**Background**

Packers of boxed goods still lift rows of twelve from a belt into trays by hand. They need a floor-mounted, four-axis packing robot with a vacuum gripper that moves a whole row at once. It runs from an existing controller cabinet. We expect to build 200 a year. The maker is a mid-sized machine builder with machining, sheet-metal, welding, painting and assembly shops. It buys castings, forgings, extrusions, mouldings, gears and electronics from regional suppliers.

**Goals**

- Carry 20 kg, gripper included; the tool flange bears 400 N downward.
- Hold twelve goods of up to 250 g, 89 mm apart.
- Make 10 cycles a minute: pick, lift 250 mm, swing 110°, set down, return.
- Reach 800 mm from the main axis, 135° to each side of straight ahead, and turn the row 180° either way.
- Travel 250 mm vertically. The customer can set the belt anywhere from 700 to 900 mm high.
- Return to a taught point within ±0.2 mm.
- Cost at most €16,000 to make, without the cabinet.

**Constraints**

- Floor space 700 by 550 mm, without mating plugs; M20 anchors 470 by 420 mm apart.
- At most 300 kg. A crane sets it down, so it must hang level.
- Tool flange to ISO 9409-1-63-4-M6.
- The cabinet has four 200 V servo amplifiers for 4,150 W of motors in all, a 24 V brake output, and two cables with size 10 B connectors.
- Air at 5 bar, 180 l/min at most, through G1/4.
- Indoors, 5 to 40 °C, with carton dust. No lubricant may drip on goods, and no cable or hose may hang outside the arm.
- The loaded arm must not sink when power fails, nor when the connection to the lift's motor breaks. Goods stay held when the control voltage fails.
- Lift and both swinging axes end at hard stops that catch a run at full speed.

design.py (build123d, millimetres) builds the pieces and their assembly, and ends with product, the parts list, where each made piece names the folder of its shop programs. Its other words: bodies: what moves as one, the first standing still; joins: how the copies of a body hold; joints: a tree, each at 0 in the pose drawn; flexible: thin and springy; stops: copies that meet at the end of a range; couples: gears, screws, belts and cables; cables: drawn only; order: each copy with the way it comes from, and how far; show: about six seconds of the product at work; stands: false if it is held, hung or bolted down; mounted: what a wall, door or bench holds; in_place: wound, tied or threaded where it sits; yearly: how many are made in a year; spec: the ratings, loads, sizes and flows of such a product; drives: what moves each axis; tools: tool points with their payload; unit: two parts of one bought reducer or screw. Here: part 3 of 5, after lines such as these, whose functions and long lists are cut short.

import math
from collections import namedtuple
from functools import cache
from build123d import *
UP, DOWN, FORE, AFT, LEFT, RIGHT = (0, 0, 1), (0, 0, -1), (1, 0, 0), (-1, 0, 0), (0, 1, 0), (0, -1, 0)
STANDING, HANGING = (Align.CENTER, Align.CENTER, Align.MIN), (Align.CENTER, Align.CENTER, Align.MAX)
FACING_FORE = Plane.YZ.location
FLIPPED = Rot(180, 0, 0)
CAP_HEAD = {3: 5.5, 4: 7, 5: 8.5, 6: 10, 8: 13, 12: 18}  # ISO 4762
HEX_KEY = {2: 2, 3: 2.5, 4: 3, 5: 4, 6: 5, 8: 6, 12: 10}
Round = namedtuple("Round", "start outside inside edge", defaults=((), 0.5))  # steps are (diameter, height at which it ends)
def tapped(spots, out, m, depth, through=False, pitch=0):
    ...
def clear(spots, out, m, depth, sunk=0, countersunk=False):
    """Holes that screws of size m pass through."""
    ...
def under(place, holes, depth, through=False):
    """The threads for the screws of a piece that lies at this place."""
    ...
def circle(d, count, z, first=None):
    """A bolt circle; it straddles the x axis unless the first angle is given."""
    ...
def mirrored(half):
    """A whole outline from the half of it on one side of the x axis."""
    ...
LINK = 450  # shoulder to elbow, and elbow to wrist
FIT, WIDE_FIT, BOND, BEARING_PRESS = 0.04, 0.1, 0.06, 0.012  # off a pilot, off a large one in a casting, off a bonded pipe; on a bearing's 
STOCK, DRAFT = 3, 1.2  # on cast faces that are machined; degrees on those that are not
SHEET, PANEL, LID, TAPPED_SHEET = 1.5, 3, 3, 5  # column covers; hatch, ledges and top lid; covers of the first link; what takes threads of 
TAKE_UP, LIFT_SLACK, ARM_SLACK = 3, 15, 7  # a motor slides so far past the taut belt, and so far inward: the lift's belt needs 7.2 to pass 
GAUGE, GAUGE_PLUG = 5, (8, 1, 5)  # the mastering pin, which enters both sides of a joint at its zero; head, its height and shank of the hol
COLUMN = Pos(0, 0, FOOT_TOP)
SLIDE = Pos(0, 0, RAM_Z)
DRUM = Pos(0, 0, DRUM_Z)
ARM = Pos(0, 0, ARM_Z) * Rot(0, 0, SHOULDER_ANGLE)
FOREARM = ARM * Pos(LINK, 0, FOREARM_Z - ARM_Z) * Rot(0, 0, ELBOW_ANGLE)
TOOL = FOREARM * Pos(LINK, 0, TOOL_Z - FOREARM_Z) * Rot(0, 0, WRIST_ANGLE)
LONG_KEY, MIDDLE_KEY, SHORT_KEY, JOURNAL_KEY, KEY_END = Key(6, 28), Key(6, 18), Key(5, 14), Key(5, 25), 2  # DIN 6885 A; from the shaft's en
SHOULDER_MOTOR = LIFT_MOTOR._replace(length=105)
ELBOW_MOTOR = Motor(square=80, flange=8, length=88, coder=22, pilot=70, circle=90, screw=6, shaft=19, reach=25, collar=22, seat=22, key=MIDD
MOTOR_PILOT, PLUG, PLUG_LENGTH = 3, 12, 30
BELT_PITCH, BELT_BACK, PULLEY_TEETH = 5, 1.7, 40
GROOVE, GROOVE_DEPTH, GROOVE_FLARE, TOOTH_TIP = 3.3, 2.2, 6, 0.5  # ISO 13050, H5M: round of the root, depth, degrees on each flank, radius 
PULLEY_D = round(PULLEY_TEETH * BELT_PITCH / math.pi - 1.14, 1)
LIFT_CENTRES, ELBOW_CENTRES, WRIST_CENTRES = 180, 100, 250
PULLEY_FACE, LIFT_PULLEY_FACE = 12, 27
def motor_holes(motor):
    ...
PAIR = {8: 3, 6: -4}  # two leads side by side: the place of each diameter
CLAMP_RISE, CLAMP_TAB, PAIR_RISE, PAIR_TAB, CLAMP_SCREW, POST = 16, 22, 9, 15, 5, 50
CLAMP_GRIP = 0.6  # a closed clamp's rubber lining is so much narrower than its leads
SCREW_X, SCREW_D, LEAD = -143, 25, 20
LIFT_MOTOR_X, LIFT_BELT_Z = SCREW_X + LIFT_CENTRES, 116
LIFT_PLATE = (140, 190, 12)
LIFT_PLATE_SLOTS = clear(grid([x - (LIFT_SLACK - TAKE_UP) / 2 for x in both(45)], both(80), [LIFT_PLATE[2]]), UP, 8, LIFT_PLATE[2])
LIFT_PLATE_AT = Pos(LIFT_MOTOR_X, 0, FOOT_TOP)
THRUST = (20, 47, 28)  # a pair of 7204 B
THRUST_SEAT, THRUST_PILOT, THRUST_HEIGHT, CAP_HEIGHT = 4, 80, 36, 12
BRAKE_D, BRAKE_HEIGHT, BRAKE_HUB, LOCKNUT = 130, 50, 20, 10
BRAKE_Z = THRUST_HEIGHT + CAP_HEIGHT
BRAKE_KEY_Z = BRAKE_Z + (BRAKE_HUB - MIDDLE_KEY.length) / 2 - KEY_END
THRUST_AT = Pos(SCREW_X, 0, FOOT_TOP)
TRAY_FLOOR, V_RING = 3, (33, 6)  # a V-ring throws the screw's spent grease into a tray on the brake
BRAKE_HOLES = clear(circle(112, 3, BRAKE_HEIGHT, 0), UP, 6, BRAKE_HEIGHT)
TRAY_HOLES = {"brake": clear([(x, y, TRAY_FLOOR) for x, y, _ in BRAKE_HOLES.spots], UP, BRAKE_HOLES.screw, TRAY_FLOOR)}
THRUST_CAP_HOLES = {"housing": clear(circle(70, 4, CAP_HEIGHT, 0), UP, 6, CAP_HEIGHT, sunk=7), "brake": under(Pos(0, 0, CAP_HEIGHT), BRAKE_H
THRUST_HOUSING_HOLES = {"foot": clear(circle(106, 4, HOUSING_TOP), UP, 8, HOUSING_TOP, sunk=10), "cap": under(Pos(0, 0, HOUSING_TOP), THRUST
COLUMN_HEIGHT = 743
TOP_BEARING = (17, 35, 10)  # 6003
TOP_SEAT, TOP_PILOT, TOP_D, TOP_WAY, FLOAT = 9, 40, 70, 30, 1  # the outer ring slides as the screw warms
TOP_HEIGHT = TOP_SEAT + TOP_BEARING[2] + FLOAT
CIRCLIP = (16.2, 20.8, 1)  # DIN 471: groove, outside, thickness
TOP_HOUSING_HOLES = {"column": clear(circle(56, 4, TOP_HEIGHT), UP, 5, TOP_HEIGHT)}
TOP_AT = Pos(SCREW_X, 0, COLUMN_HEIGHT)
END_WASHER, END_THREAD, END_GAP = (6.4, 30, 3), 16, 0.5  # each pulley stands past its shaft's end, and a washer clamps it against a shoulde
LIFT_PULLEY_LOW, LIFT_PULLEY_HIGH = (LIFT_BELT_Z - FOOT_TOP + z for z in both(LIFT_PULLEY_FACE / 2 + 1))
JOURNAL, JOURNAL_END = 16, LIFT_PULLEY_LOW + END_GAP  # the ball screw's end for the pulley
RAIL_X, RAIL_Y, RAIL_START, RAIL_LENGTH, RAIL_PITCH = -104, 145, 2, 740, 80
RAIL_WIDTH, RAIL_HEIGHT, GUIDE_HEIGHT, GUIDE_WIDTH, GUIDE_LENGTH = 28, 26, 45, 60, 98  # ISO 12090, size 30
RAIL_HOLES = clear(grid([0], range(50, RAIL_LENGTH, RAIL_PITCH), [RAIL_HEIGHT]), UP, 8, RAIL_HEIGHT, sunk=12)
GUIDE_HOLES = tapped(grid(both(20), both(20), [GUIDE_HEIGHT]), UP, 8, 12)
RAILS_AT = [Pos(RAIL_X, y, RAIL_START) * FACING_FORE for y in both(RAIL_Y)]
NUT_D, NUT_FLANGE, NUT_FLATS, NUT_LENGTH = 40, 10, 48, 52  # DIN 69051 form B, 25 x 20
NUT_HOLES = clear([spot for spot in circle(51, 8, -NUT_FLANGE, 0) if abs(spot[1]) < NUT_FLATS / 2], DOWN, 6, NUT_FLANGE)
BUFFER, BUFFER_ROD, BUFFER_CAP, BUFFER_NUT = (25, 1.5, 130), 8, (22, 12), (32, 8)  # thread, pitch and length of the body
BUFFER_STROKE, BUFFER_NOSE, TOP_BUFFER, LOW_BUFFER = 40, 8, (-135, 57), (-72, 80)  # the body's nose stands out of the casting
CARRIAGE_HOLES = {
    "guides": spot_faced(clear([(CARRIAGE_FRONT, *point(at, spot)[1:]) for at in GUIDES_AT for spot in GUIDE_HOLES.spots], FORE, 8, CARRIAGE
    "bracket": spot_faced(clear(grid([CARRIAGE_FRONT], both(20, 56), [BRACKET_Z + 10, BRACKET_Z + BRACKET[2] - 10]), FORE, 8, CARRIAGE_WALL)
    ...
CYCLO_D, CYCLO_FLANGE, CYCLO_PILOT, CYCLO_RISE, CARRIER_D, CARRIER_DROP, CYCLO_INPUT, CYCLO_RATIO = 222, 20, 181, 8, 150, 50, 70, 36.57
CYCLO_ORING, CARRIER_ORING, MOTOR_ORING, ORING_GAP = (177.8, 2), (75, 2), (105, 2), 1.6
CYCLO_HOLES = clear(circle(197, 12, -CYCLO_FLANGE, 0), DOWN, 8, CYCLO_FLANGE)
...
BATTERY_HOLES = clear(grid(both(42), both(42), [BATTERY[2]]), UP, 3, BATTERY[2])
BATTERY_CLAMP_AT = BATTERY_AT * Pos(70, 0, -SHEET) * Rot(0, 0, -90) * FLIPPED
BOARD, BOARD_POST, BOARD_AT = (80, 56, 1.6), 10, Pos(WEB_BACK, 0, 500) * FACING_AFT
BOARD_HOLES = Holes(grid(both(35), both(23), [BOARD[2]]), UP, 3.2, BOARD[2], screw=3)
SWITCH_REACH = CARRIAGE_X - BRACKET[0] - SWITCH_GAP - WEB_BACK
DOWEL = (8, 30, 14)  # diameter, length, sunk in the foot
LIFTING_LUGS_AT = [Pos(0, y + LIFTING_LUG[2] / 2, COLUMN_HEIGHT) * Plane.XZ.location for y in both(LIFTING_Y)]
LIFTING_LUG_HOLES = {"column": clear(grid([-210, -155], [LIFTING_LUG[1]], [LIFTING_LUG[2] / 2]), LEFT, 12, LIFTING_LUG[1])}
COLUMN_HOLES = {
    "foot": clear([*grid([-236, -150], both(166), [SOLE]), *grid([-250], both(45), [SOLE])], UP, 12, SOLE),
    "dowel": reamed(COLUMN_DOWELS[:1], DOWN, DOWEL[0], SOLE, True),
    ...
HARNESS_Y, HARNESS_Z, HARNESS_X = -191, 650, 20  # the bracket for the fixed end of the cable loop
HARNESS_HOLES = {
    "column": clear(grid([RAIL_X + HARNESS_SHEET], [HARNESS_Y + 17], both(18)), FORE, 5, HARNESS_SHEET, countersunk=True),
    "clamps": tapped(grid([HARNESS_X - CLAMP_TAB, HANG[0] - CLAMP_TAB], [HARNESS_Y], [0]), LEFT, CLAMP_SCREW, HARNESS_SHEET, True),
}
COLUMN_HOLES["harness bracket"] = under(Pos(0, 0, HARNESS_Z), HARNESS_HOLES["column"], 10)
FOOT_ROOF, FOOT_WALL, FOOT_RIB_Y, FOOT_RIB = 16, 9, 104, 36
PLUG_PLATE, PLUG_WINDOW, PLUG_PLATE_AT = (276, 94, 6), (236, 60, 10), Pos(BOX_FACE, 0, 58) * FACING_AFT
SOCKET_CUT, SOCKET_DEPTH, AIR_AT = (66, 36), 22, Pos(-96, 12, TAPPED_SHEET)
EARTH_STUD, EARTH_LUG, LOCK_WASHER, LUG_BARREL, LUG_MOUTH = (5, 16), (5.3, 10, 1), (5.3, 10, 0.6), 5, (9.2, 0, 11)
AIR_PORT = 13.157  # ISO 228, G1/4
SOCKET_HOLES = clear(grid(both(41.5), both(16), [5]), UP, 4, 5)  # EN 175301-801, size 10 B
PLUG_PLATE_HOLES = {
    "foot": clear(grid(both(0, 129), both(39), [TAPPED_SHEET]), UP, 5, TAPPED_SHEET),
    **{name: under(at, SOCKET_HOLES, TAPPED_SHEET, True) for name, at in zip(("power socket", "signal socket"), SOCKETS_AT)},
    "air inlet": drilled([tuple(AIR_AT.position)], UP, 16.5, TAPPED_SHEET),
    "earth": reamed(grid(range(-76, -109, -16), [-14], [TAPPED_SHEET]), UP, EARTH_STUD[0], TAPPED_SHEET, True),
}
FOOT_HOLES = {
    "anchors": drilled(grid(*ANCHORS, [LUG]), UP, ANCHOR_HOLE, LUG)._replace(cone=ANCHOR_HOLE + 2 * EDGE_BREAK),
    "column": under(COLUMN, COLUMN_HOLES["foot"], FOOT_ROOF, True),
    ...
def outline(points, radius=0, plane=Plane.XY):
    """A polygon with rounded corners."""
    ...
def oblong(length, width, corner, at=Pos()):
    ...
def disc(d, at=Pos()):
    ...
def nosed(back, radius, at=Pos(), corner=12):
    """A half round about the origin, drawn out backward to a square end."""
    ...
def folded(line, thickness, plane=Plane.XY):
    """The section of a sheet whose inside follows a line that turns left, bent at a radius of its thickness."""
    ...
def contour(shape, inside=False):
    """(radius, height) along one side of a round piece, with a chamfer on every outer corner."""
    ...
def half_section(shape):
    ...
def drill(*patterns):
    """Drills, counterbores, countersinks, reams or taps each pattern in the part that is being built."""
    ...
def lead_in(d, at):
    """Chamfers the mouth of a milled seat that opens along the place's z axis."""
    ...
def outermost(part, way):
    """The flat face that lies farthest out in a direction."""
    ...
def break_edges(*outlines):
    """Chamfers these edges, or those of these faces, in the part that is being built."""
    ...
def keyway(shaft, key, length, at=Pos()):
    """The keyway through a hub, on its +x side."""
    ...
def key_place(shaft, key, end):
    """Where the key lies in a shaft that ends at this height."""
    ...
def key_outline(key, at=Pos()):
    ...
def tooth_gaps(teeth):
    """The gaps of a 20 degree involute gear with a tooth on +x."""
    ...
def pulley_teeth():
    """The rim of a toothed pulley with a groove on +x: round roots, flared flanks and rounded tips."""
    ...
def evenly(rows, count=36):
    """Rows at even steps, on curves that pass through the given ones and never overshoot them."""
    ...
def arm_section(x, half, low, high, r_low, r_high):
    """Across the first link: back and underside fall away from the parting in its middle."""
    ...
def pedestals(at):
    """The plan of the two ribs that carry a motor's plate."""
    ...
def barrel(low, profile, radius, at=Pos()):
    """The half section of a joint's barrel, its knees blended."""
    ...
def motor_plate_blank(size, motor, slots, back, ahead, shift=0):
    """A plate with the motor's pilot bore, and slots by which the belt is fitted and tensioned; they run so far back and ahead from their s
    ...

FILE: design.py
def stop_finger_blank():
    with BuildSketch() as blank:
        Rectangle(*FINGER_FLANGE, align=(Align.CENTER, Align.MAX))
        Rectangle(*FINGER[:2], align=(Align.CENTER, Align.MAX))
        fillet(blank.vertices().filter_by_position(Axis.X, -FINGER[0], FINGER[0]).group_by(Axis.Y)[-1], 8)
    return blank.sketch


@cache
def make_stop_finger():
    with BuildPart() as finger:
        extrude(stop_finger_blank(), FINGER[2])
        drill(*FINGER_HOLES.values())
    return finger.part


@cache
def make_finger_pad():
    with BuildPart() as pad:
        extrude(oblong(*FINGER_PAD[:2], 2), FINGER_PAD[2])
        drill(*FINGER_PAD_HOLES.values())
    return pad.part


def shoulder_pipe_outside():
    """(radius, height), with a long nose at the top."""
    *foot, (r, _), (_, top) = contour(pipe_shape(*SHOULDER_PIPE))
    return [*foot, (r, top - PIPE_NOSE[1]), (r - PIPE_NOSE[0], top)]


def cable_pipe(size):
    """Keeps the harness off the fast hollow shaft."""
    with BuildPart() as pipe:
        revolve(half_section(pipe_shape(*size)), Axis.Z)
    return pipe.part


def make_shoulder_pipe():
    with BuildPart() as pipe:
        revolve(outline(shoulder_pipe_outside() + contour(pipe_shape(*SHOULDER_PIPE), inside=True)[::-1], plane=Plane.XZ), Axis.Z)
    return pipe.part


def make_elbow_pipe():
    return cable_pipe(ELBOW_PIPE)


def make_wrist_pipe():
    return cable_pipe(WRIST_PIPE)


@cache
def make_centre_gear():
    with BuildPart() as gear:
        revolve(half_section(CENTRE_GEAR), Axis.Z)
        extrude(tooth_gaps(GEAR_TEETH), GEAR_FACE, dir=UP, mode=Mode.SUBTRACT)
        drill(*CENTRE_GEAR_HOLES.values())
    return gear.part


@cache
def make_pinion():
    with BuildPart() as pinion:
        revolve(half_section(PINION), Axis.Z)
        extrude(tooth_gaps(PINION_TEETH), PINION_FACE, dir=UP, mode=Mode.SUBTRACT)
        keyway(SHOULDER_MOTOR.shaft, SHOULDER_MOTOR.key, PINION_LENGTH)
        drill(*PINION_HOLES.values())
    return pinion.part


# ================================================================ First link


@cache
def arm_skin():
    """The outside of the casting, with stock on the skirt, the elbow seat and the cover's pad."""
    with BuildPart() as ears:
        extrude(outline(mirrored([(EAR_BACK - 3, 0), (EAR_BACK, -EAR_HALF), (28, -EAR_HALF + 5)]), EAR_R), 200)
        split(bisect_by=Plane(Pos(EAR_BACK, 0, EAR_HEIGHT) * Rot(0, -EAR_SLOPE, 0)), keep=Keep.BOTTOM)
        fillet(ears.faces().sort_by(Axis.Z, reverse=True).filter_by(lambda face: face.normal_at().Z > 0.5)[0].edges(), 10)
        extrude(outline([(0, 1), (150, 4.2), (150, -1), (-150, -1), (-150, 4.2)], plane=Plane.YZ), 150, both=True, mode=Mode.SUBTRACT)
    with BuildPart() as skin:
        loft([arm_section(*row) for row in evenly(ARM_ROWS)])
        add(ears.part)
        revolve(barrel(-SKIRT, SHOULDER_BARREL, 60), Axis.Z)
        extrude(oblong(14, SKIRT + 3, 2, Pos(SKIRT_R + STOCK - 7, 0, 1.7 - SKIRT / 2) * Plane.XZ.location), BUMPER_BACK[1] / 2 + 2, both=True, taper=DRAFT)
        extrude(oblong(*STOP_BOSS, 2, Pos(-FINGER_R - FINGER[2] / 2, 0, STOP_BOSS[1] / 2 - SKIRT + 0.2) * Plane.XZ.location), FINGER_FLANGE[0] / 2, both=True, taper=DRAFT)
        revolve(barrel(ELBOW_SEAT - STOCK, ELBOW_BARREL, 30, Pos(LINK, 0, 0)), Axis((LINK, 0, 0), UP))
        extrude(nosed(ELBOW_COVER[0] + 0.5, ELBOW_COVER[1] + 0.5, ELBOW_COVER_AT * Pos(0, 0, STOCK)), -28)
    return skin.part


@cache
def arm_room():
    """The core: the hollow between the walls, less floors and bosses, with its ways out"""
    rows = [(x + ARM_WALL * max(1 - half / 118, 0) ** 0.5, half - ARM_WALL, low + ARM_FLOOR, high - ARM_ROOF, max(r_low - ARM_WALL, 5), r_high - 5) for x, half, low, high, r_low, r_high in ARM_ROWS]
    elbow, motor = Axis((LINK, 0, 0), UP), Pos(GEAR_CENTRES, 0, 0)
    with BuildPart() as room:
        loft([arm_section(*row) for row in evenly(rows)])
        revolve(barrel(ELBOW_SEAT + ELBOW_FLOOR, [*((r - ARM_WALL, z - 1) for r, z in ELBOW_BARREL[:3]), (ELBOW_OPENING[1] - 2, 224)], 10, Pos(LINK, 0, 0)), elbow)
        # Floors, the roof over the gears, and bosses for the motors, the lashing eye, the couplings' bracket and the clamp posts
        with BuildSketch(Plane.XY.offset(SHOULDER_FLOOR)):
            Circle(SKIRT_R - 4)
            with Locations((SHOULDER_FLOOR_END, 0)):
                Rectangle(300, 260, align=(Align.MAX, Align.CENTER))
        extrude(amount=-30, mode=Mode.SUBTRACT)
        extrude(disc(GEAR_ROOM_D + 16), GEAR_ROOF, mode=Mode.SUBTRACT)
        extrude(oblong(SHOULDER_MOTOR.square - 4, SHOULDER_MOTOR.square - 4, 10, motor), SHOULDER_MOTOR_Z + STOCK, mode=Mode.SUBTRACT)
        extrude(disc(LASHING_BOSS, LASHING_AT), -14, mode=Mode.SUBTRACT)
        extrude(oblong(COUPLING_STEM, POST_BOSS[0], 6, COUPLING_BRACKET_AT), -POST_BOSS[1], mode=Mode.SUBTRACT)
        for at in (SHOULDER_CLAMP_AT, MOTOR_CLAMP_AT):
            extrude(disc(POST_BOSS[0], at), -POST_BOSS[1], mode=Mode.SUBTRACT)
        extrude(disc(RING_D + 18, ELBOW_AT * Pos(0, 0, ELBOW_FLOOR)), -40, mode=Mode.SUBTRACT)
        extrude(pedestals(ELBOW_PLATE_AT * Pos(0, 0, STOCK)), -80, mode=Mode.SUBTRACT)
        # Cored bores and openings
        gears = Round(-SKIRT, [(SKIRT_BORE - 6, -STOCK), (CYCLO_PILOT - 6, CYCLO_RISE - 2), (GEAR_ROOM_D - 6, GEAR_ROOM - STOCK), (PIPE_WAY - 6, GEAR_ROOF + 5)])
        revolve(half_section(gears._replace(start=-SKIRT - 2)), Axis.Z)
        funnel = [(0, PINION_FLOOR + STOCK), (PINION_ROOM_D / 2 - STOCK, PINION_FLOOR + STOCK), (PINION_ROOM_D / 2 - STOCK, 28), (49, 54), (49, SHOULDER_MOTOR_Z + 5), (0, SHOULDER_MOTOR_Z + 5)]
        revolve(outline(funnel, plane=Plane(motor * Plane.XZ.location)), Axis((GEAR_CENTRES, 0, 0), UP))
        extrude(disc(ELBOW_WAVE.pilot - 6, ELBOW_AT * Pos(0, 0, -STOCK - 2)), 24)
        extrude(oblong(*SHOULDER_OPENING, SHOULDER_COVER_AT * Pos(0, 0, 8)), -26)
        extrude(nosed(*ELBOW_OPENING, ELBOW_COVER_AT * Pos(0, 0, STOCK + 2), 6), -36)
    return room.part


@cache
def make_first_link():
    motor = Pos(GEAR_CENTRES, 0, SHOULDER_MOTOR_Z)
    with BuildPart() as link:
        add(arm_skin())
        add(arm_room(), mode=Mode.SUBTRACT, clean=False)
        # From below: skirt, reducer pilot, gear room and seal, then the seats of the elbow and the stop finger
        for d, top in ARM_BORES:
            extrude(disc(d, Pos(0, 0, top)), -top - SKIRT - 1, mode=Mode.SUBTRACT)
        extrude(disc(ELBOW_FACE_D, ELBOW_AT), -40, mode=Mode.SUBTRACT)
        extrude(disc(ELBOW_WAVE.pilot, ELBOW_AT), ELBOW_FLOOR + 1, mode=Mode.SUBTRACT)
        extrude(oblong(3 * FINGER[2], FINGER_FLANGE[0] + 4, 1, Pos(FINGER_AT.position)), -STOCK - 1, mode=Mode.SUBTRACT)
        # The seat of the elbow's bumper, and the flats beside it
        with Locations(BUMPER_SEAT_AT, *SKIRT_FLATS_AT):
            Box(40, SKIRT_FLAT_LENGTH, 40, align=(Align.MIN, Align.CENTER, Align.MAX), mode=Mode.SUBTRACT)
        # From above: the motors' seats and the covers' seats
        extrude(oblong(SHOULDER_MOTOR.square, SHOULDER_MOTOR.square, 2, motor), STOCK + 1, mode=Mode.SUBTRACT)
        extrude(disc(SHOULDER_MOTOR.pilot, motor), -MOTOR_PILOT - ORING_GAP, mode=Mode.SUBTRACT)
        extrude(disc(PINION_ROOM_D, motor), PINION_FLOOR - SHOULDER_MOTOR_Z, mode=Mode.SUBTRACT)
        extrude(oblong(PEDESTAL[0] + 2, 2 * PEDESTAL_Y + PEDESTAL[1] + 2, 1, ELBOW_PLATE_AT), STOCK + 1, mode=Mode.SUBTRACT)
        extrude(oblong(*SHOULDER_RECESS, SHOULDER_COVER_AT), 10, mode=Mode.SUBTRACT)
        extrude(oblong(400, 200, 1, ELBOW_COVER_AT), 10, mode=Mode.SUBTRACT)
        for d, at in ARM_LEAD_INS:
            lead_in(d, at)
        drill(*ARM_HOLES.values())
    return link.part


@cache
def make_shoulder_cover():
    with BuildPart() as cover:
        extrude(oblong(*SHOULDER_COVER), LID)
        drill(*SHOULDER_COVER_HOLES.values())
    return cover.part


@cache
def make_elbow_cover():
    with BuildPart() as cover:
        extrude(nosed(*ELBOW_COVER), LID)
        drill(*ELBOW_COVER_HOLES.values())
    return cover.part


def arm_plate_blank():
    return motor_plate_blank(ARM_PLATE, ELBOW_MOTOR, ARM_PLATE_SLOTS, ARM_SLACK, TAKE_UP, ARM_PLATE_SHIFT)


@cache
def make_arm_motor_plate():
    with BuildPart() as plate:
        extrude(arm_plate_blank(), ARM_PLATE[2])
        drill(*ARM_PLATE_HOLES.values())
    return plate.part


@cache
def make_coupling_bracket():
    with BuildPart() as bracket:
        extrude(folded(COUPLING_LINE, PANEL, Plane.YZ), COUPLING_STEM / 2, both=True)
        extrude(oblong(*COUPLING_HEAD, COUPLING_HEAD_AT), PANEL)
        drill(*COUPLING_BRACKET_HOLES.values())
    return bracket.part


def hollow_pulley(unit):
    with BuildPart() as pulley:
        revolve(half_section(pulley_shape(unit)), Axis.Z)
        with BuildSketch(Plane.XY.offset(unit.hub)):
            Circle(PULLEY_D)
            add(pulley_teeth(), mode=Mode.SUBTRACT)
        extrude(amount=PULLEY_FACE, mode=Mode.SUBTRACT)
        drill(*pulley_holes(unit).values())
    return pulley.part


def make_elbow_pulley():
    return hollow_pulley(ELBOW_WAVE)


def make_wrist_pulley():
    return hollow_pulley(WRIST_WAVE)


def ring_ticks():
    return [circle(RING_D + TICK - 2 * TICK_DEPTH, 1, -RING_HEIGHT, angle)[0] for angle in TICKS]


@cache
def make_elbow_ring():
    with BuildPart() as ring:
        revolve(half_section(ELBOW_RING), Axis.Z)
        with Locations(*ring_ticks()):
            Cylinder(TICK / 2, TICK_LENGTH, align=STANDING, mode=Mode.SUBTRACT)
        drill(*RING_HOLES.values())
    return ring.part


def elbow_bumper_blank():
    (x, y), half, front = PRONG_AT, BUMPER[0] / 2, SKIRT_R + BUMPER[0]
    with BuildSketch() as blank:
        Polygon(*mirrored([(SKIRT_R, -y - half), (front, -y - half), (x + PRONG_TIP, -y - PRONG_TIP), (x + PRONG_TIP, PRONG_TIP - y), (front, half - y)]), align=None)
        with Locations((SKIRT_R, 0)):
            Rectangle(*BUMPER_BACK, align=(Align.MIN, Align.CENTER))
        fillet([v for v in blank.vertices() if v.X > x or abs(v.X - front) < 1 and abs(v.Y) < y], PRONG_TIP - 0.5)
    return blank.sketch


@cache
def make_elbow_bumper():
    with BuildPart() as bumper:
        extrude(elbow_bumper_blank(), BUMPER[1])
        drill(*BUMPER_HOLES.values())
    return bumper.part


@cache
def make_elbow_hub():
    with BuildPart() as hub:
        revolve(half_section(ELBOW_HUB), Axis.Z)
        drill(*HUB_HOLES.values())
    return hub.part


# ================================================================ Second link and wrist


def forearm_plan(z, wall=0):
    """The second link's outline at a height: it draws in from its underside, and its nose leans back above the knee."""
    inset = wall + (z + FOREARM_DEPTH) * math.tan(math.radians(DRAFT))
    nose = LINK - NOSE_LEAN * max(1 - z / NOSE_KNEE, 0)
    return nosed(nose + FOREARM_TAIL - inset, FOREARM_HALF - inset, Pos(nose, 0, z), FOREARM_CORNER - inset)


@cache
def forearm_skin():
    with BuildPart() as skin:
        loft([forearm_plan(z) for z in (-FOREARM_DEPTH - STOCK, NOSE_KNEE, -PAD)], ruled=True)
        fillet(skin.edges().group_by(Axis.Z)[-1], FOREARM_EDGE)
        extrude(disc(HUB_D + 2, Pos(0, 0, -PAD)), PAD + STOCK, taper=5)
        extrude(nosed(WRIST_COVER[0] + 1, WRIST_COVER[1] + 1, WRIST_COVER_AT * Pos(0, 0, -PAD)), PAD + STOCK, taper=5)
    return skin.part


@cache
def forearm_room():
    """The core"""
    with BuildPart() as room:
        loft([forearm_plan(z, FOREARM_WALL) for z in (FOREARM_RIM - FOREARM_DEPTH, NOSE_KNEE, -8)], ruled=True)
        fillet(room.edges().group_by(Axis.Z)[-1] + room.edges().group_by(Axis.Z)[0], 4)
        seat = [(-FOREARM_TAIL, 0), (-FOREARM_TAIL, -FOREARM_ROOF), (FOREARM_SEAT_END, -FOREARM_ROOF), (FOREARM_SEAT_END + 4 * FOREARM_ROOF, 0)]
        extrude(outline(seat, plane=Plane.XZ), FOREARM_HALF, both=True, mode=Mode.SUBTRACT)
        extrude(pedestals(WRIST_PLATE_AT * Pos(0, 0, STOCK)), -36, mode=Mode.SUBTRACT)
        extrude(disc(POST_BOSS[0], FOREARM_CLAMP_AT), -POST_BOSS[1], mode=Mode.SUBTRACT)
        for side in (1, -1):
            gusset = [(HAUNCH[1], 0), HAUNCH[1:3], (FOREARM_HALF, HAUNCH[3]), (FOREARM_HALF, 0)]
            extrude(outline([(side * y, z) for y, z in gusset], plane=Plane.YZ.offset(PRONG_MEETS[0])), HAUNCH[0] / 2, both=True, mode=Mode.SUBTRACT)
        extrude(oblong(*BELLY_OPENING, BELLY_COVER_AT * Pos(0, 0, STOCK + 2)), -FOREARM_RIM - 8)
        extrude(disc(WRIST_BORE - 6, WRIST_HOUSING_AT * Pos(0, 0, -STOCK - 2)), FOREARM_RIM + 8)
        extrude(nosed(*WRIST_OPENING, WRIST_COVER_AT * Pos(0, 0, STOCK + 2)), -16)
        extrude(disc(HUB_PILOT - 6, Pos(0, 0, STOCK + 2)), -FOREARM_SEAT - 8)
    return room.part


@cache
def make_second_link():
    with BuildPart() as link:
        add(forearm_skin())
        Box(3 * LINK, LINK, FOREARM_DEPTH, align=HANGING, mode=Mode.INTERSECT)
        break_edges(outermost(link, DOWN), *link.faces().group_by(Axis.Z)[-1])
        add(forearm_room(), mode=Mode.SUBTRACT)
        extrude(disc(HUB_PILOT), -FOREARM_SEAT - 1, mode=Mode.SUBTRACT)
        extrude(disc(HUB_D, Pos(0, 0, -FOREARM_SEAT)), -STOCK - 1, mode=Mode.SUBTRACT)
        extrude(disc(WRIST_BORE, WRIST_HOUSING_AT), FOREARM_RIM + 1, mode=Mode.SUBTRACT)
        extrude(oblong(PEDESTAL[0] + 2, 2 * PEDESTAL_Y + PEDESTAL[1] + 2, 1, WRIST_PLATE_AT), STOCK + 1, mode=Mode.SUBTRACT)
        lead_in(HUB_PILOT, Pos())
        lead_in(WRIST_BORE, WRIST_HOUSING_AT * FLIPPED)
        # Witness marks of wrist and elbow
        extrude(disc(WRIST_MARK[0], WRIST_MARK_AT), WRIST_MARK[1], mode=Mode.SUBTRACT)
        with BuildSketch(Plane(ELBOW_MARK_AT)):
            SlotCenterToCenter(ELBOW_MARK, TICK)
        extrude(amount=2 * PAD, mode=Mode.SUBTRACT)
        drill(*FOREARM_HOLES.values())
    return link.part


@cache
def make_belly_cover():
    with BuildPart() as cover:
        extrude(oblong(*BELLY_COVER), BELLY_SHEET)
        break_edges(outermost(cover, UP))
        drill(*BELLY_COVER_HOLES.values())
    return cover.part

@cache
def make_wrist_cover():
    with BuildPart() as cover:
        extrude(nosed(*WRIST_COVER), BELLY_SHEET)
        drill(*WRIST_COVER_HOLES.values())
    return cover.part


@cache
def make_wrist_bridge():
    (heel, floor), top = BRIDGE_FOOT, Pos(0, 0, BRIDGE_Z)
    waist = (floor + BRIDGE_Z) / 2
    with BuildPart() as bridge:
        for line in ([(heel, floor + PANEL), (BRIDGE_WEB - PANEL, floor + PANEL), (BRIDGE_WEB - PANEL, waist)], [(0, BRIDGE_Z), (BRIDGE_WEB, BRIDGE_Z), (BRIDGE_WEB, waist)]):
            extrude(folded(line, PANEL, Plane.XZ), BRIDGE_WIDTH / 2, both=True)
        extrude(disc(BRIDGE_HEAD, top), PANEL)
        extrude(disc(BRIDGE_WAY, top), PANEL, mode=Mode.SUBTRACT)
        drill(*BRIDGE_HOLES.values())
    return bridge.part


@cache
def make_wrist_housing():
    with BuildPart() as housing:
        revolve(half_section(WRIST_HOUSING), Axis.Z)
        drill(*WRIST_HOUSING_HOLES.values())
    return housing.part


@cache
def make_tool_flange():
    with BuildPart() as flange:
        revolve(half_section(TOOL_FLANGE), Axis.Z)
        drill(*FLANGE_HOLES.values())
    return flange.part


@cache
def make_tool_plate():
    with BuildPart() as plate:
        revolve(half_section(TOOL_PLATE), Axis.Z)
        drill(*TOOL_PLATE_HOLES.values())
    return plate.part


# ================================================================ Comb


@cache
def make_centring_ring():
    with BuildPart() as ring:
        revolve(half_section(CENTRING_RING), Axis.Z)
    return ring.part


def comb_plate_blank(length):
    """Adapter and deck: a way for the hoses, and two windows that save weight"""
    with BuildSketch() as blank:
        RectangleRounded(length, COMB_WIDTH, 2)
        Circle(CENTRING_RING.inside[0][0] / 2, mode=Mode.SUBTRACT)
        with GridLocations(168, 0, 2, 1):
            RectangleRounded(48, 130, 14, mode=Mode.SUBTRACT)
    return blank.sketch


@cache
def make_tool_adapter():
    with BuildPart() as adapter:
        extrude(comb_plate_blank(ADAPTER[0]), ADAPTER[1])
        extrude(disc(FLANGE_RECESS, Pos(0, 0, ADAPTER[1])), -ADAPTER_RECESS_DEPTH, mode=Mode.SUBTRACT)
        drill(*ADAPTER_HOLES.values())
    return adapter.part


@cache
def make_comb_spacer():
    with BuildPart() as spacer:
        Box(SPACER[0], COMB_WIDTH, SPACER[1], align=STANDING)
        drill(*SPACER_HOLES.values())
    return spacer.part


@cache
def make_comb_deck():
    with BuildPart() as deck:
        extrude(comb_plate_blank(COMB_DECK[0]), COMB_DECK[1])
        break_edges(*deck.faces().filter_by(Axis.Z))
        drill(*COMB_DECK_HOLES.values())
    return deck.part


def comb_web_blank():
    with BuildSketch() as blank:
        with Locations((0, WEB_HEIGHT / 2)):
            RectangleRounded(COMB_WIDTH, WEB_HEIGHT, 2)
            RectangleRounded(COMB_WIDTH - 2 * WEB_FRAME, WEB_HEIGHT - 24, 12, mode=Mode.SUBTRACT)
    return blank.sketch


@cache
def make_comb_web():
    with BuildPart() as web:
        extrude(comb_web_blank(), WEB)
        drill(*WEB_HOLES.values())
    return web.part


def comb_side_blank():
    with BuildSketch() as blank:
        Polygon((0, 0), (SIDE_LENGTH / 2, 0), (SIDE_LENGTH / 2, SIDE_TIP), (COMB_DECK[0] / 2, SIDE_HEIGHT), (0, SIDE_HEIGHT), align=None)
        for x, width, height, corner in SIDE_WINDOWS:
            with Locations((x, SIDE_SILL + height / 2)):
                RectangleRounded(width, height, corner, mode=Mode.SUBTRACT)
        with Locations(SIDE_EYE[:2]):
            Circle(SIDE_EYE[2] / 2, mode=Mode.SUBTRACT)
        mirror(about=Plane.YZ)
    return blank.sketch


@cache
def make_comb_side():
    with BuildPart() as side:
        extrude(comb_side_blank(), SIDE, dir=UP)
        break_edges(*side.faces().filter_by(Axis.Z))
        drill(*SIDE_HOLES.values())
    return side.part


def picker_rail_blank():
    with BuildSketch() as blank:
        RectangleRounded(PICKER_RAIL[0], COMB_WIDTH, 2)
        with Locations((0, 28)), GridLocations(130, 0, 6, 1):
            RectangleRounded(108, 80, 14, mode=Mode.SUBTRACT)
    return blank.sketch


@cache
def make_picker_rail():
    with BuildPart() as rail:
        extrude(picker_rail_blank(), PICKER_RAIL[1])
        break_edges(*rail.faces().filter_by(Axis.Z))
        drill(*PICKER_RAIL_HOLES.values())
    return rail.part


@cache
def make_picker_block():
    with BuildPart() as block:
        Box(*BLOCK, align=HANGING)
        chamfer(block.edges().filter_by(Axis.Z), BLOCK_CORNER)
        drill(*BLOCK_HOLES.values())
    return block.part


@cache
def make_stem():
    with BuildPart() as stem:
        revolve(half_section(STEM), Axis.Z)
        extrude(disc(6, Pos(0, 0, -STEM_LENGTH)), STEM_TAP, mode=Mode.SUBTRACT)
    return stem.part


# ================================================================ Bought parts


def sleeve(bore, outside, length, start=0):
    with BuildPart() as part:
        revolve(half_section(Round(start, [(outside, start + length)], [(bore, start + length)] if bore else (), min(0.4, length / 5))), Axis.Z)
    return part.part


def hexagon(across, at=Pos()):
    with BuildSketch(Plane(at)) as sketch:
        RegularPolygon(across / 2, 6, major_radius=False)
    return sketch.sketch


@cache
def screw(standard, m, length):
    """Socket screws: cap head (ISO 4762), button head (ISO 7380), countersunk (ISO 10642) or without a head (ISO 4026)."""
    r, tip = m / 2, min(0.12 * m, 0.6)
    head, key = {
        "ISO4762": ([(r, 0), (CAP_HEAD[m] / 2, 0), (CAP_HEAD[m] / 2, 0.9 * m), (CAP_HEAD[m] / 2 - 0.1 * m, m)], HEX_KEY[m]),
        "ISO7380": ([(r, 0), (0.95 * m, 0), (0.95 * m, 0.1 * m), (0.75 * m, 0.35 * m), (0.42 * m, 0.55 * m)], HEX_KEY.get(m - 1, HEX_KEY[6])),
        "ISO10642": ([(r, -0.62 * m), (1.12 * m, 0)], HEX_KEY.get(m - 1, HEX_KEY[6])),
        "ISO4026": ([(r, 0)], r),
    }[standard]
    with BuildPart() as part:
        revolve(outline([(0, -length), (r - tip, -length), (r, tip - length), *head, (0, head[-1][1])], plane=Plane.XZ), Axis.Z)
        extrude(hexagon(key, Pos(0, 0, head[-1][1])), -0.45 * m, mode=Mode.SUBTRACT)
    return part.part


def parallel_key(key):
    with BuildPart() as part:
        extrude(key_outline(key), key.width)
    return part.part


def motor_key(motor):
    return key_place(motor.shaft, motor.key, -motor.reach)


def hexagon_nut(m, across, height):
    with BuildPart() as nut:
        extrude(hexagon(across), height)
        Hole(m / 2)
    return nut.part


def o_ring(bore, cord):
    return Torus((bore + cord) / 2, cord / 2)


def lip_seal(shaft, seat, height):
    """As sold: its lip is narrower than the shaft and its rim wider than the seat. It opens upward."""
    r, rim = shaft / 2, seat / 2 + 0.1
    with BuildPart() as seal:
        revolve(outline([(r + 0.8, 0), (rim, 0), (rim, height), (rim - 1.8, height), (rim - 1.8, 2), (r + 2.2, 2), (r + 2.2, height - 1), (r + 0.6, height - 1), (r - 0.4, height - 2)], plane=Plane.XZ), Axis.Z)
    return seal.part


def grommet(hole):
    """A push-in sleeve with a collar."""
    with BuildPart() as part:
        revolve(half_section(Round(-FOOT_ROOF, [(hole + 0.6, 0), (hole + 6, 2)], [(hole - 4, 2)])), Axis.Z)
    return part.part


def plug_place(motor, coder=False):
    """The mouth of the angled plug for the windings, or of that for the pulse coder; it faces +y."""
    return (motor.square / 2 + PLUG / 2, PLUG_LENGTH / 2, motor.length + (motor.coder / 2 if coder else -PLUG))


def motor_stator(motor):
    rotor, waist = 0.45 * motor.square, motor.circle - CAP_HEAD[motor.screw] - 3
    with BuildPart() as stator:
        extrude(oblong(motor.square, motor.square, motor.screw), motor.flange)
        with BuildSketch():
            Rectangle(motor.square, motor.square)
            Rectangle(waist, waist, rotation=45, mode=Mode.INTERSECT)
        extrude(amount=motor.length)
        add(sleeve(0, motor.pilot - FIT, MOTOR_PILOT + 1, -MOTOR_PILOT))
        extrude(oblong(PLUG + 2, PLUG_LENGTH, 2, Pos(plug_place(motor)[0] - 1, 0, plug_place(motor)[2])), 8, both=True)
        extrude(disc(rotor + 1, Pos(0, 0, motor.flange)), motor.length - 2 * motor.flange, mode=Mode.SUBTRACT)
        Hole(motor.collar / 2 + 0.05)
        drill(motor_holes(motor))
    return stator.part


def end_hole(end):
    """The tapped centre of a shaft that ends at this height, DIN 332 D."""
    return tapped([(0, 0, end)], DOWN, 6, END_THREAD)


def motor_rotor(motor, *holes):
    steps = [(motor.shaft, motor.seat - motor.reach), (motor.collar, motor.flange + 0.1), (0.45 * motor.square, motor.length - motor.flange - 0.1), (motor.collar, motor.length + 5)]
    with BuildPart() as rotor:
        revolve(half_section(Round(-motor.reach, steps)), Axis.Z)
        extrude(key_outline(motor.key, motor_key(motor)), motor.key.width, mode=Mode.SUBTRACT)
        if holes:
            drill(*holes)
    return rotor.part


def pulse_coder(motor):
    x, _, z = plug_place(motor, coder=True)
    with BuildPart() as coder:
        extrude(disc(0.8 * motor.square, Pos(0, 0, motor.length)), motor.coder)
        fillet(coder.edges().sort_by(Axis.Z)[-1], 3)
        extrude(oblong(PLUG + 20, PLUG_LENGTH, 2, Pos(x - 10, 0, z)), 5, both=True)
        extrude(disc(0.45 * motor.square, Pos(0, 0, motor.length)), motor.coder - 4, mode=Mode.SUBTRACT)
    return coder.part


def pulley_set_screw(bore):
    return tapped([(0, PULLEY_D / 2, 0)], LEFT, 4, (PULLEY_D - bore) / 2, True)


def flanged_pulley(bore, key, face, hub=0, set_screw=False):
    with BuildPart() as pulley:
        with BuildSketch():
            Circle(PULLEY_D / 2)
            with PolarLocations(PULLEY_D / 2, PULLEY_TEETH):
                Rectangle(2 * GROOVE_DEPTH, GROOVE, mode=Mode.SUBTRACT)
        extrude(amount=face / 2, both=True)
        with Locations((0, 0, face / 2 + 0.5), (0, 0, -face / 2 - 0.5)):
            Cylinder(PULLEY_D / 2 + 2.5, 1)
        if hub:
            extrude(disc(bore + 16, Pos(0, 0, face / 2 + 1)), hub)
        Hole(bore / 2)
        keyway(bore, key, face + 2 + hub, Pos(0, 0, -face / 2 - 1))
        if set_screw:
            drill(pulley_set_screw(bore))
    return pulley.part


def belt(centres, width):
    """From a pulley at the origin to one on +x; its teeth are left out"""
    with BuildPart() as band:
        with BuildSketch(), Locations((centres / 2, 0)):
            SlotCenterToCenter(centres, PULLEY_D + 2 * BELT_BACK)
            SlotCenterToCenter(centres, PULLEY_D, mode=Mode.SUBTRACT)
        extrude(amount=width / 2, both=True)
    return band.part


def make_rail():
    with BuildPart() as rail:
        waist = [(0, -RAIL_WIDTH / 2), (8, -RAIL_WIDTH / 2), (12, -10), (15, -10), (19, -RAIL_WIDTH / 2), (RAIL_HEIGHT - 2, -RAIL_WIDTH / 2), (RAIL_HEIGHT, 2 - RAIL_WIDTH / 2)]
        extrude(outline([(x, z) for z, x in mirrored(waist)], plane=Plane.XZ), -RAIL_LENGTH)
        drill(RAIL_HOLES)
    return rail.part


@cache
def make_guide_block():
    with BuildPart() as block:
        jaw = [(GUIDE_HEIGHT, -GUIDE_WIDTH / 2), (7, -GUIDE_WIDTH / 2), (7, -15.5), (12.4, -10.05), (14.98, -10.05), (18.98, -RAIL_WIDTH / 2 - 0.05), (RAIL_HEIGHT + 0.05, -RAIL_WIDTH / 2 - 0.05)]
        extrude(outline([(x, z) for z, x in mirrored(jaw)], plane=Plane.XZ), GUIDE_LENGTH / 2, both=True)
        drill(GUIDE_HOLES)
    return block.part


def make_ball_screw():
    """With its ends machined by the supplier, and plain up to the V-ring; with the brake released, the hexagon on top turns it by hand."""
    top = COLUMN_HEIGHT + TOP_SEAT
    groove = top + TOP_BEARING[2]
    steps = [(JOURNAL, LIFT_PULLEY_HIGH), (THRUST[0], BRAKE_Z + BRAKE_HUB), (SCREW_D, top - 4), (21, top), (TOP_BEARING[0] + BEARING_PRESS, groove), (CIRCLIP[0], groove + CIRCLIP[2] + 0.1), (TOP_BEARING[0], top + 14)]
    with BuildPart() as shaft:
        revolve(half_section(Round(JOURNAL_END, steps)), Axis.Z)
        extrude(hexagon(13, Pos(0, 0, top + 14)), 16)
        extrude(key_outline(JOURNAL_KEY, key_place(JOURNAL, JOURNAL_KEY, JOURNAL_END)), JOURNAL_KEY.width, mode=Mode.SUBTRACT)
        drill(end_hole(JOURNAL_END))
        extrude(key_outline(MIDDLE_KEY, key_place(THRUST[0], MIDDLE_KEY, BRAKE_KEY_Z)), MIDDLE_KEY.width, mode=Mode.SUBTRACT)
    return shaft.part


def make_ball_nut():
    with BuildPart() as nut:
        revolve(half_section(Round(-NUT_FLANGE, [(62, 0), (NUT_D - FIT, NUT_LENGTH)], [(SCREW_D + 0.1, NUT_LENGTH)])), Axis.Z)
        Box(2 * NUT_D, NUT_FLATS, 2 * NUT_LENGTH, mode=Mode.INTERSECT)
        drill(NUT_HOLES)
    return nut.part


def make_circlip():
    with BuildPart() as clip:
        add(sleeve(*CIRCLIP))
        Box(CIRCLIP[1], 2, CIRCLIP[2], align=(Align.MIN, Align.CENTER, Align.MIN), mode=Mode.SUBTRACT)
    return clip.part


def make_brake_magnet():
    with BuildPart() as magnet:
        revolve(half_section(Round(0, [(BRAKE_D, 6), (BRAKE_D - 6, 20), (BRAKE_D, BRAKE_HEIGHT)], [(44, 5.9), (98, 14.1), (44, BRAKE_HEIGHT)])), Axis.Z)
        drill(BRAKE_HOLES)
    return magnet.part


def make_brake_disc():
    with BuildPart() as rotor:
        revolve(half_section(Round(0, [(34, 6), (95, 14), (34, BRAKE_HUB)], [(THRUST[0], BRAKE_HUB)])), Axis.Z)
        keyway(THRUST[0], MIDDLE_KEY, BRAKE_HUB)
    return rotor.part


def make_v_ring():
    """Stretched on the screw; its lip bears on the tray."""
    r, rim, height = SCREW_D / 2 - 0.3, V_RING[0] / 2, V_RING[1]
    with BuildPart() as ring:
        revolve(outline([(r, height), (r, 2), (rim - 0.6, -0.2), (rim, 0.3), (r + 1.4, 2.4), (rim, 2.4), (rim - 1.5, height)], plane=Plane.XZ), Axis.Z)
    return ring.part


def make_buffer():
    """A hydraulic shock absorber with its rod out; its force is set before it is fitted."""
    tail, cap = BUFFER_NOSE - BUFFER[2], BUFFER_NOSE + BUFFER_STROKE
    with BuildPart() as part:
        revolve(half_section(Round(tail, [(BUFFER[0], BUFFER_NOSE), (BUFFER_ROD, cap), (BUFFER_CAP[0], cap + BUFFER_CAP[1])], edge=1)), Axis.Z)
    return part.part


def make_overtravel_switch():
    with BuildPart() as switch:
        extrude(disc(12, Pos(0, 0, 12)), -12 - SWITCH_REACH)
        extrude(hexagon(17), 4)
    return switch.part


def cable_clamp(bundle):
    """A rubber-lined loop that one screw draws shut."""
    with BuildPart() as clamp:
        with BuildSketch(Plane.XZ):
            Polygon((7, 0), (7, 2), (-7, 2), (bundle / 2 + 2 - CLAMP_TAB, CLAMP_RISE), (-CLAMP_TAB, CLAMP_RISE), (-CLAMP_TAB, 0), align=None)
            with Locations((-CLAMP_TAB, CLAMP_RISE)):
                Circle(bundle / 2 + 3)
                Circle((bundle - CLAMP_GRIP) / 2, mode=Mode.SUBTRACT)
        extrude(amount=6, both=True)
        drill(clear([(0, 0, 2)], UP, CLAMP_SCREW, 2))
    return clamp.part


def make_pair_clamp():
    with BuildPart() as clamp:
        with BuildSketch(Plane.XZ):
            Polygon((7, 0), (7, 2), (-PAIR_TAB, 2), (-PAIR_TAB, 0), align=None)
            with Locations((-PAIR_TAB, 0)):
                RectangleRounded(18, PAIR_RISE + 6, 3, align=(Align.CENTER, Align.MIN))
            for d, place in PAIR.items():
                with Locations((-PAIR_TAB - place, PAIR_RISE)):
                    Circle((d - CLAMP_GRIP) / 2, mode=Mode.SUBTRACT)
            with Locations((-PAIR_TAB, PAIR_RISE)):
                Rectangle(6, 4, mode=Mode.SUBTRACT)
        extrude(amount=6, both=True)
        drill(clear([(0, 0, 2)], UP, CLAMP_SCREW, 2))
    return clamp.part


def make_bridge_grommet():
    with BuildPart() as part:
        revolve(half_section(Round(-1.5, [(BRIDGE_WAY + 5, 0), (BRIDGE_WAY + 0.4, PANEL), (BRIDGE_WAY + 5, PANEL + 1.5)], [(BRIDGE_WAY - 3, PANEL + 1.5)], 0.6)), Axis.Z)
    return part.part


def make_gauge_plug():
    with BuildPart() as part:
        revolve(half_section(Round(-GAUGE_PLUG[2], [(GAUGE + 0.2, 0), GAUGE_PLUG[:2]], edge=0.4)), Axis.Z)
    return part.part


def post(m, length, across):
    with BuildPart() as part:
        extrude(hexagon(across), length)
        extrude(disc(m), -6)
        extrude(disc(m, Pos(0, 0, length)), -2 * m, mode=Mode.SUBTRACT)
    return part.part


def make_socket():
    """Bulkhead housing with its insert, lever and cap."""
    with BuildPart() as socket:
        extrude(oblong(93, 44, 4), 5)
        extrude(oblong(73, 42, 5), 30)
        extrude(oblong(76, 50, 3, Pos(0, 0, 22)), 8)
        extrude(oblong(72, 40, 5, Pos(0, 0, 30)), 26, taper=4)
        extrude(oblong(SOCKET_CUT[0] - 1, SOCKET_CUT[1] - 1, 2), -SOCKET_DEPTH)
        drill(SOCKET_HOLES)
    return socket.part


def make_arm_socket():
    with BuildPart() as socket:
        revolve(half_section(COUPLING), Axis.Z)
        extrude(disc(COUPLING_LOCK[0], Pos(0, 0, COUPLING_PLUG.start - 2)), COUPLING_NOSE, mode=Mode.SUBTRACT)
    return socket.part


def make_arm_plug():
    with BuildPart() as part:
        revolve(half_section(COUPLING_PLUG), Axis.Z)
    return part.part


def make_air_union():
    with BuildPart() as union:
        revolve(half_section(AIR_UNION), Axis.Z)
    return union.part


def make_earth_lug():
    """A ring with its crimp barrel bent up beside it."""
    with BuildPart() as lug:
        with BuildSketch():
            Circle(EARTH_LUG[1] / 2)
            Rectangle(LUG_MOUTH[0], LUG_BARREL - 1, align=(Align.MIN, Align.CENTER))
            Circle(EARTH_LUG[0] / 2, mode=Mode.SUBTRACT)
        extrude(amount=EARTH_LUG[2])
        extrude(disc(LUG_BARREL, Pos(LUG_MOUTH[0], 0)), LUG_MOUTH[2])
    return lug.part


def make_air_inlet():
    with BuildPart() as inlet:
        extrude(hexagon(19), 16)
        extrude(disc(16), -SOCKET_DEPTH)
        Hole(3)
        extrude(disc(AIR_PORT, Pos(0, 0, 16)), -11, mode=Mode.SUBTRACT)
    return inlet.part


def make_battery_box():
    with BuildPart() as box:
        extrude(oblong(*BATTERY[:2], 6), BATTERY[2])
        extrude(oblong(*BATTERY_WELL[:2], 6, Pos(0, 0, BATTERY[2] + 3)), -BATTERY_WELL[2] - BATTERY[2] - 3)
        drill(BATTERY_HOLES)
    return box.part


def make_hood_cap():
    with BuildPart() as cap:
        revolve(half_section(Round(-3, [(CAP_HOLE + 1.6, 0), (CAP_HOLE, SHEET), (CAP_D, SHEET + 4)], [(CAP_HOLE - 6, SHEET + 4)], 0.5)), Axis.Z)
        extrude(disc(CAP_HOLE - 4, Pos(0, 0, SHEET)), 2)
    return cap.part


def make_junction_board():
    with BuildPart() as board:
        extrude(oblong(*BOARD[:2], 2), BOARD[2])
        drill(BOARD_HOLES)
    return board.part


def make_reducer_case():
    steps = [(CYCLO_PILOT, -CYCLO_FLANGE), (CYCLO_D, 0), (CYCLO_PILOT - WIDE_FIT, 2.6), (CYCLO_ORING[0], 5.4), (CYCLO_PILOT - WIDE_FIT, CYCLO_RISE)]
    with BuildPart() as case:
        revolve(half_section(Round(5 - CARRIER_DROP, steps, [(CARRIER_D + 0.1, CYCLO_RISE)], 0.3)), Axis.Z)
        drill(CYCLO_HOLES)
    return case.part


def make_reducer_carrier():
    with BuildPart() as carrier:
        revolve(half_section(Round(-CARRIER_DROP, [(CARRIER_D - FIT, 5)], [(43, -14.1), (CYCLO_INPUT + 10.1, -3.9), (CYCLO_INPUT + 1, 5)])), Axis.Z)
        with BuildSketch(Plane.XY.offset(-CARRIER_DROP)):
            Circle(sum(CARRIER_ORING) / 2 + 1.4)
            Circle(sum(CARRIER_ORING) / 2 - 1.4, mode=Mode.SUBTRACT)
        extrude(amount=ORING_GAP, mode=Mode.SUBTRACT)
        # The grease's way through the crank bores and the room of the discs
        extrude(disc(2 * GREASE_WAY, Pos(GREASE_R, 0, -CARRIER_DROP)), 28, mode=Mode.SUBTRACT)
        revolve(half_section(Round(-24, [(CARRIER_D - 14, -18)], [(50, -18)])), Axis.Z, mode=Mode.SUBTRACT)
        with Locations(*circle(110, 2, -20, 90)):
            Cylinder(GREASE_WAY, 26, align=STANDING, mode=Mode.SUBTRACT)
        drill(CARRIER_HOLES)
    return carrier.part


def make_reducer_input():
    top = GEAR_Z + GEAR_RECESS
    with BuildPart() as hub:
        revolve(half_section(Round(-14, [(CYCLO_INPUT + 10, -4), (CYCLO_INPUT - FIT, top)], [(43, top)])), Axis.Z)
        drill(CYCLO_INPUT_HOLES)
    return hub.part


def wave_output_holes(unit):
    return tapped(circle(unit.output_circle, OUTPUT_SCREWS, -unit.drop), DOWN, unit.screw, 10)


def wave_case(unit):
    """Flexspline, outer ring of the crossed-roller bearing and input cover."""
    with BuildPart() as case:
        revolve(half_section(Round(-unit.flange, [(unit.outside - FIT, 0), (unit.pilot - FIT, WAVE_PILOT)], [(unit.output + 0.1, -5), (unit.shaft + 0.1, WAVE_PILOT)])), Axis.Z)
        drill(wave_holes(unit, UP))
    return case.part


def wave_output(unit):
    """Circular spline, inner ring and output cover."""
    with BuildPart() as output:
        revolve(half_section(Round(-unit.drop - WAVE_SPIGOT, [(unit.spigot - FIT, -unit.drop), (unit.output, -5.1)], [(unit.shaft + 0.1, 16 - unit.drop), (0.7 * unit.output + 0.2, -5.1)])), Axis.Z)
        drill(wave_output_holes(unit))
    return output.part


def wave_input_holes(unit):
    return under(Pos(0, 0, WAVE_PULLEY_Z), pulley_holes(unit)["shaft"], 7)


def wave_generator(unit):
    top = WAVE_PULLEY_Z + PULLEY_SEAT
    with BuildPart() as generator:
        revolve(half_section(Round(-unit.drop, [(unit.shaft - 0.02, 16.1 - unit.drop), (0.7 * unit.output, 30 - unit.drop), (unit.shaft - 0.02, top)], [(unit.bore, top)], 0.3)), Axis.Z)
        drill(wave_input_holes(unit))
    return generator.part


@cache
def make_ejector():
    with BuildPart() as ejector:
        extrude(oblong(*EJECTOR[:2], 2), EJECTOR[2])
        extrude(disc(7.95), -PICKER_RAIL[1] - 5)
        extrude(disc(9, Pos(0, EJECTOR[1] / 2, EJECTOR[2] / 2) * Plane.ZX.location), 8)
        extrude(disc(4), -PICKER_RAIL[1] - 5, mode=Mode.SUBTRACT)
        drill(EJECTOR_HOLES)
    return ejector.part


def make_valve():
    with BuildPart() as valve:
        extrude(oblong(*VALVE[:2], 2), -VALVE[2])
        with BuildSketch(Plane.YZ), Locations(*VALVE_OUTLETS):
            Circle(4.5)
        extrude(amount=VALVE[0] / 2 + 6, both=True)
        drill(VALVE_HOLES)
    return valve.part


@cache
def make_cup_fitting():
    with BuildPart() as fitting:
        extrude(hexagon(12), -CUP_NECK)
        extrude(disc(6), 6)
        extrude(disc(8), -CUP_NECK - 7)
        Hole(1.5)
    return fitting.part


@cache
def make_cup():
    r, low = CUP[0] / 2, -CUP[1]
    folds = [(r - CUP_FOLD * (k % 2), -CUP_COLLAR + (low + CUP_COLLAR) * k / (2 * CUP_FOLDS)) for k in range(2 * CUP_FOLDS + 1)]
    with BuildPart() as cup:
        revolve(outline([(3.9, 0), (r - 1, 0), (r, -1), *folds, *((x - CUP_WALL, z) for x, z in folds[::-1]), (3.9, -CUP_COLLAR)], plane=Plane.XZ), Axis.Z)
    return cup.part


# ================================================================ Where everything goes


def heads(place, *patterns, lift=0):
    """The places of the screws, studs or pins that go into these holes."""
    return [place * Plane(spot, z_dir=holes.out).location * Pos(0, 0, lift - holes.sunk) for holes in patterns for spot in holes.spots]


def set_screw(place, bore):
    return heads(place, pulley_set_screw(bore), lift=8 - (PULLEY_D - bore) / 2)


QUARTER = Rot(0, 0, -90)  # the lift motor's plugs lie on the near side
LIFT_DRIVE = LIFT_PLATE_AT * Pos(0, 0, LIFT_PLATE[2]) * QUARTER
SHOULDER_DRIVE = ARM * SHOULDER_MOTOR_AT
SHOULDER_SHAFT = SHOULDER_DRIVE * Rot(0, 0, 180 / PINION_TEETH)
ELBOW_DRIVE = ARM * ELBOW_PLATE_AT * Pos(0, 0, ARM_PLATE[2]) * Rot(0, 0, 90)
WRIST_DRIVE = FOREARM * WRIST_PLATE_AT * Pos(0, 0, ARM_PLATE[2]) * Rot(0, 0, 90)
ELBOW, WRIST = ARM * ELBOW_AT, FOREARM * WRIST_AT
CAP_AT, BRAKE_AT = THRUST_AT * Pos(0, 0, THRUST_HEIGHT), THRUST_AT * Pos(0, 0, BRAKE_Z)
SCREW_PULLEY_AT, LIFT_PULLEY_AT = (Pos(x, 0, LIFT_BELT_Z) * QUARTER for x in (SCREW_X, LIFT_MOTOR_X))
ELBOW_BELT_AT, WRIST_BELT_AT = ELBOW * belt_place(ELBOW_WAVE, ELBOW_CENTRES), WRIST * belt_place(WRIST_WAVE, WRIST_CENTRES)
PINION_AT = SHOULDER_SHAFT * Pos(0, 0, GEAR_Z - SHOULDER_MOTOR_Z)
HARNESS_AT = COLUMN * Pos(0, 0, HARNESS_Z)
RISER_CLAMP, HANG_POST = (HARNESS_AT * Plane(spot, x_dir=AFT, z_dir=LEFT).location for spot in HARNESS_HOLES["clamps"].spots)
SLIDE_POST = SLIDE * Pos(*CARRIAGE_HOLES["clamp"].spots[0]) * FACING_FORE
ARM_POSTS = [ARM * SHOULDER_CLAMP_AT, ARM * MOTOR_CLAMP_AT, ARM * ELBOW_PLATE_AT * ELBOW_CLAMP_AT]
FOREARM_POST, BRIDGE = FOREARM * FOREARM_CLAMP_AT, FOREARM * BRIDGE_AT
COUPLING_BRACKET = ARM * COUPLING_BRACKET_AT

BATTERY_CLAMP = COLUMN * REAR_COVER_AT * BATTERY_CLAMP_AT
FRONT_COVER_SEATS = [heads(COLUMN, holes) for holes in FRONT_COVER_HOLES.values()]
TRAY_AT, STOP_AT = BRAKE_AT * Pos(0, 0, BRAKE_HEIGHT), DRUM * Pos(0, 0, STOP_Z)
UNDER_PULLEY, ON_WASHER = Pos(0, 0, -LIFT_PULLEY_FACE / 2 - 1) * FLIPPED, Pos(0, 0, END_WASHER[2])
ON_POST, ON_TAB, BEHIND_PLATE = Pos(0, 0, POST), Pos(0, 0, 2), Pos(0, 0, -TAPPED_SHEET) * FLIPPED
EARTH_POINTS = [PLUG_PLATE_AT * Pos(*spot) * Rot(0, 0, -90) * BEHIND_PLATE for spot in PLUG_PLATE_HOLES["earth"].spots]
FOOT_EARTH, SLIDE_EARTH = Pos(*FOOT_HOLES["earth"].spots[0]), heads(SLIDE, CARRIAGE_HOLES["earth"])[0]
ON_LUG, ON_LOCK_WASHER = Pos(0, 0, EARTH_LUG[2]), Pos(0, 0, EARTH_LUG[2] + LOCK_WASHER[2])
ADAPTER_AT, DECK_AT = TOOL * Pos(0, 0, -ADAPTER[1]), TOOL * Pos(0, 0, DECK_Z)
BLOCKS_AT = [TOOL * Pos(x, PICKER_Y, RAIL_Z) for x in PICKERS_X]
EJECTORS_AT = [at * Pos(0, 0, PICKER_RAIL[1]) for at in BLOCKS_AT]
STEMS_AT = [at * Pos(*spot) * Pos(0, 0, STEM_IN) for at in BLOCKS_AT for spot in BLOCK_HOLES["stems"].spots]

BODIES = {
    "frame": {
        "Foot": [Pos()],
        "Column": [COLUMN],
        "Column dowel": heads(Pos(), FOOT_HOLES["dowels"], lift=-DOWEL[2]),
        "Column screw": heads(COLUMN, COLUMN_HOLES["foot"]),
        "Lifting lug": [COLUMN * at for at in LIFTING_LUGS_AT],
        "Lifting lug screw": [p for at in LIFTING_LUGS_AT for p in heads(COLUMN * at, LIFTING_LUG_HOLES["column"])],
        "Rail": [COLUMN * at for at in RAILS_AT],
        "Rail screw": [p for at in RAILS_AT for p in heads(COLUMN * at, RAIL_HOLES)],
        "Thrust housing": [THRUST_AT],
        "Thrust housing screw": heads(THRUST_AT, THRUST_HOUSING_HOLES["foot"]),
        "Thrust bearing outer ring": [THRUST_AT * Pos(0, 0, THRUST_SEAT)],
        "Thrust cap": [CAP_AT],
        "Thrust cap screw": heads(CAP_AT, THRUST_CAP_HOLES["housing"]),
        "Brake magnet": [BRAKE_AT],
        "Drip tray": [TRAY_AT],
        "Brake screw": heads(TRAY_AT, TRAY_HOLES["brake"]),
        "Top housing": [COLUMN * TOP_AT],
        "Top lid": [COLUMN * TOP_AT * Pos(0, 0, TOP_HEIGHT)],
        "Top housing screw": heads(COLUMN * TOP_AT, TOP_HOUSING_HOLES["column"], lift=PANEL),
        "Top bearing outer ring": [COLUMN * TOP_AT * Pos(0, 0, TOP_SEAT)],
        "Lift motor plate": [LIFT_PLATE_AT],
        "Lift plate washer": heads(LIFT_PLATE_AT, LIFT_PLATE_SLOTS),
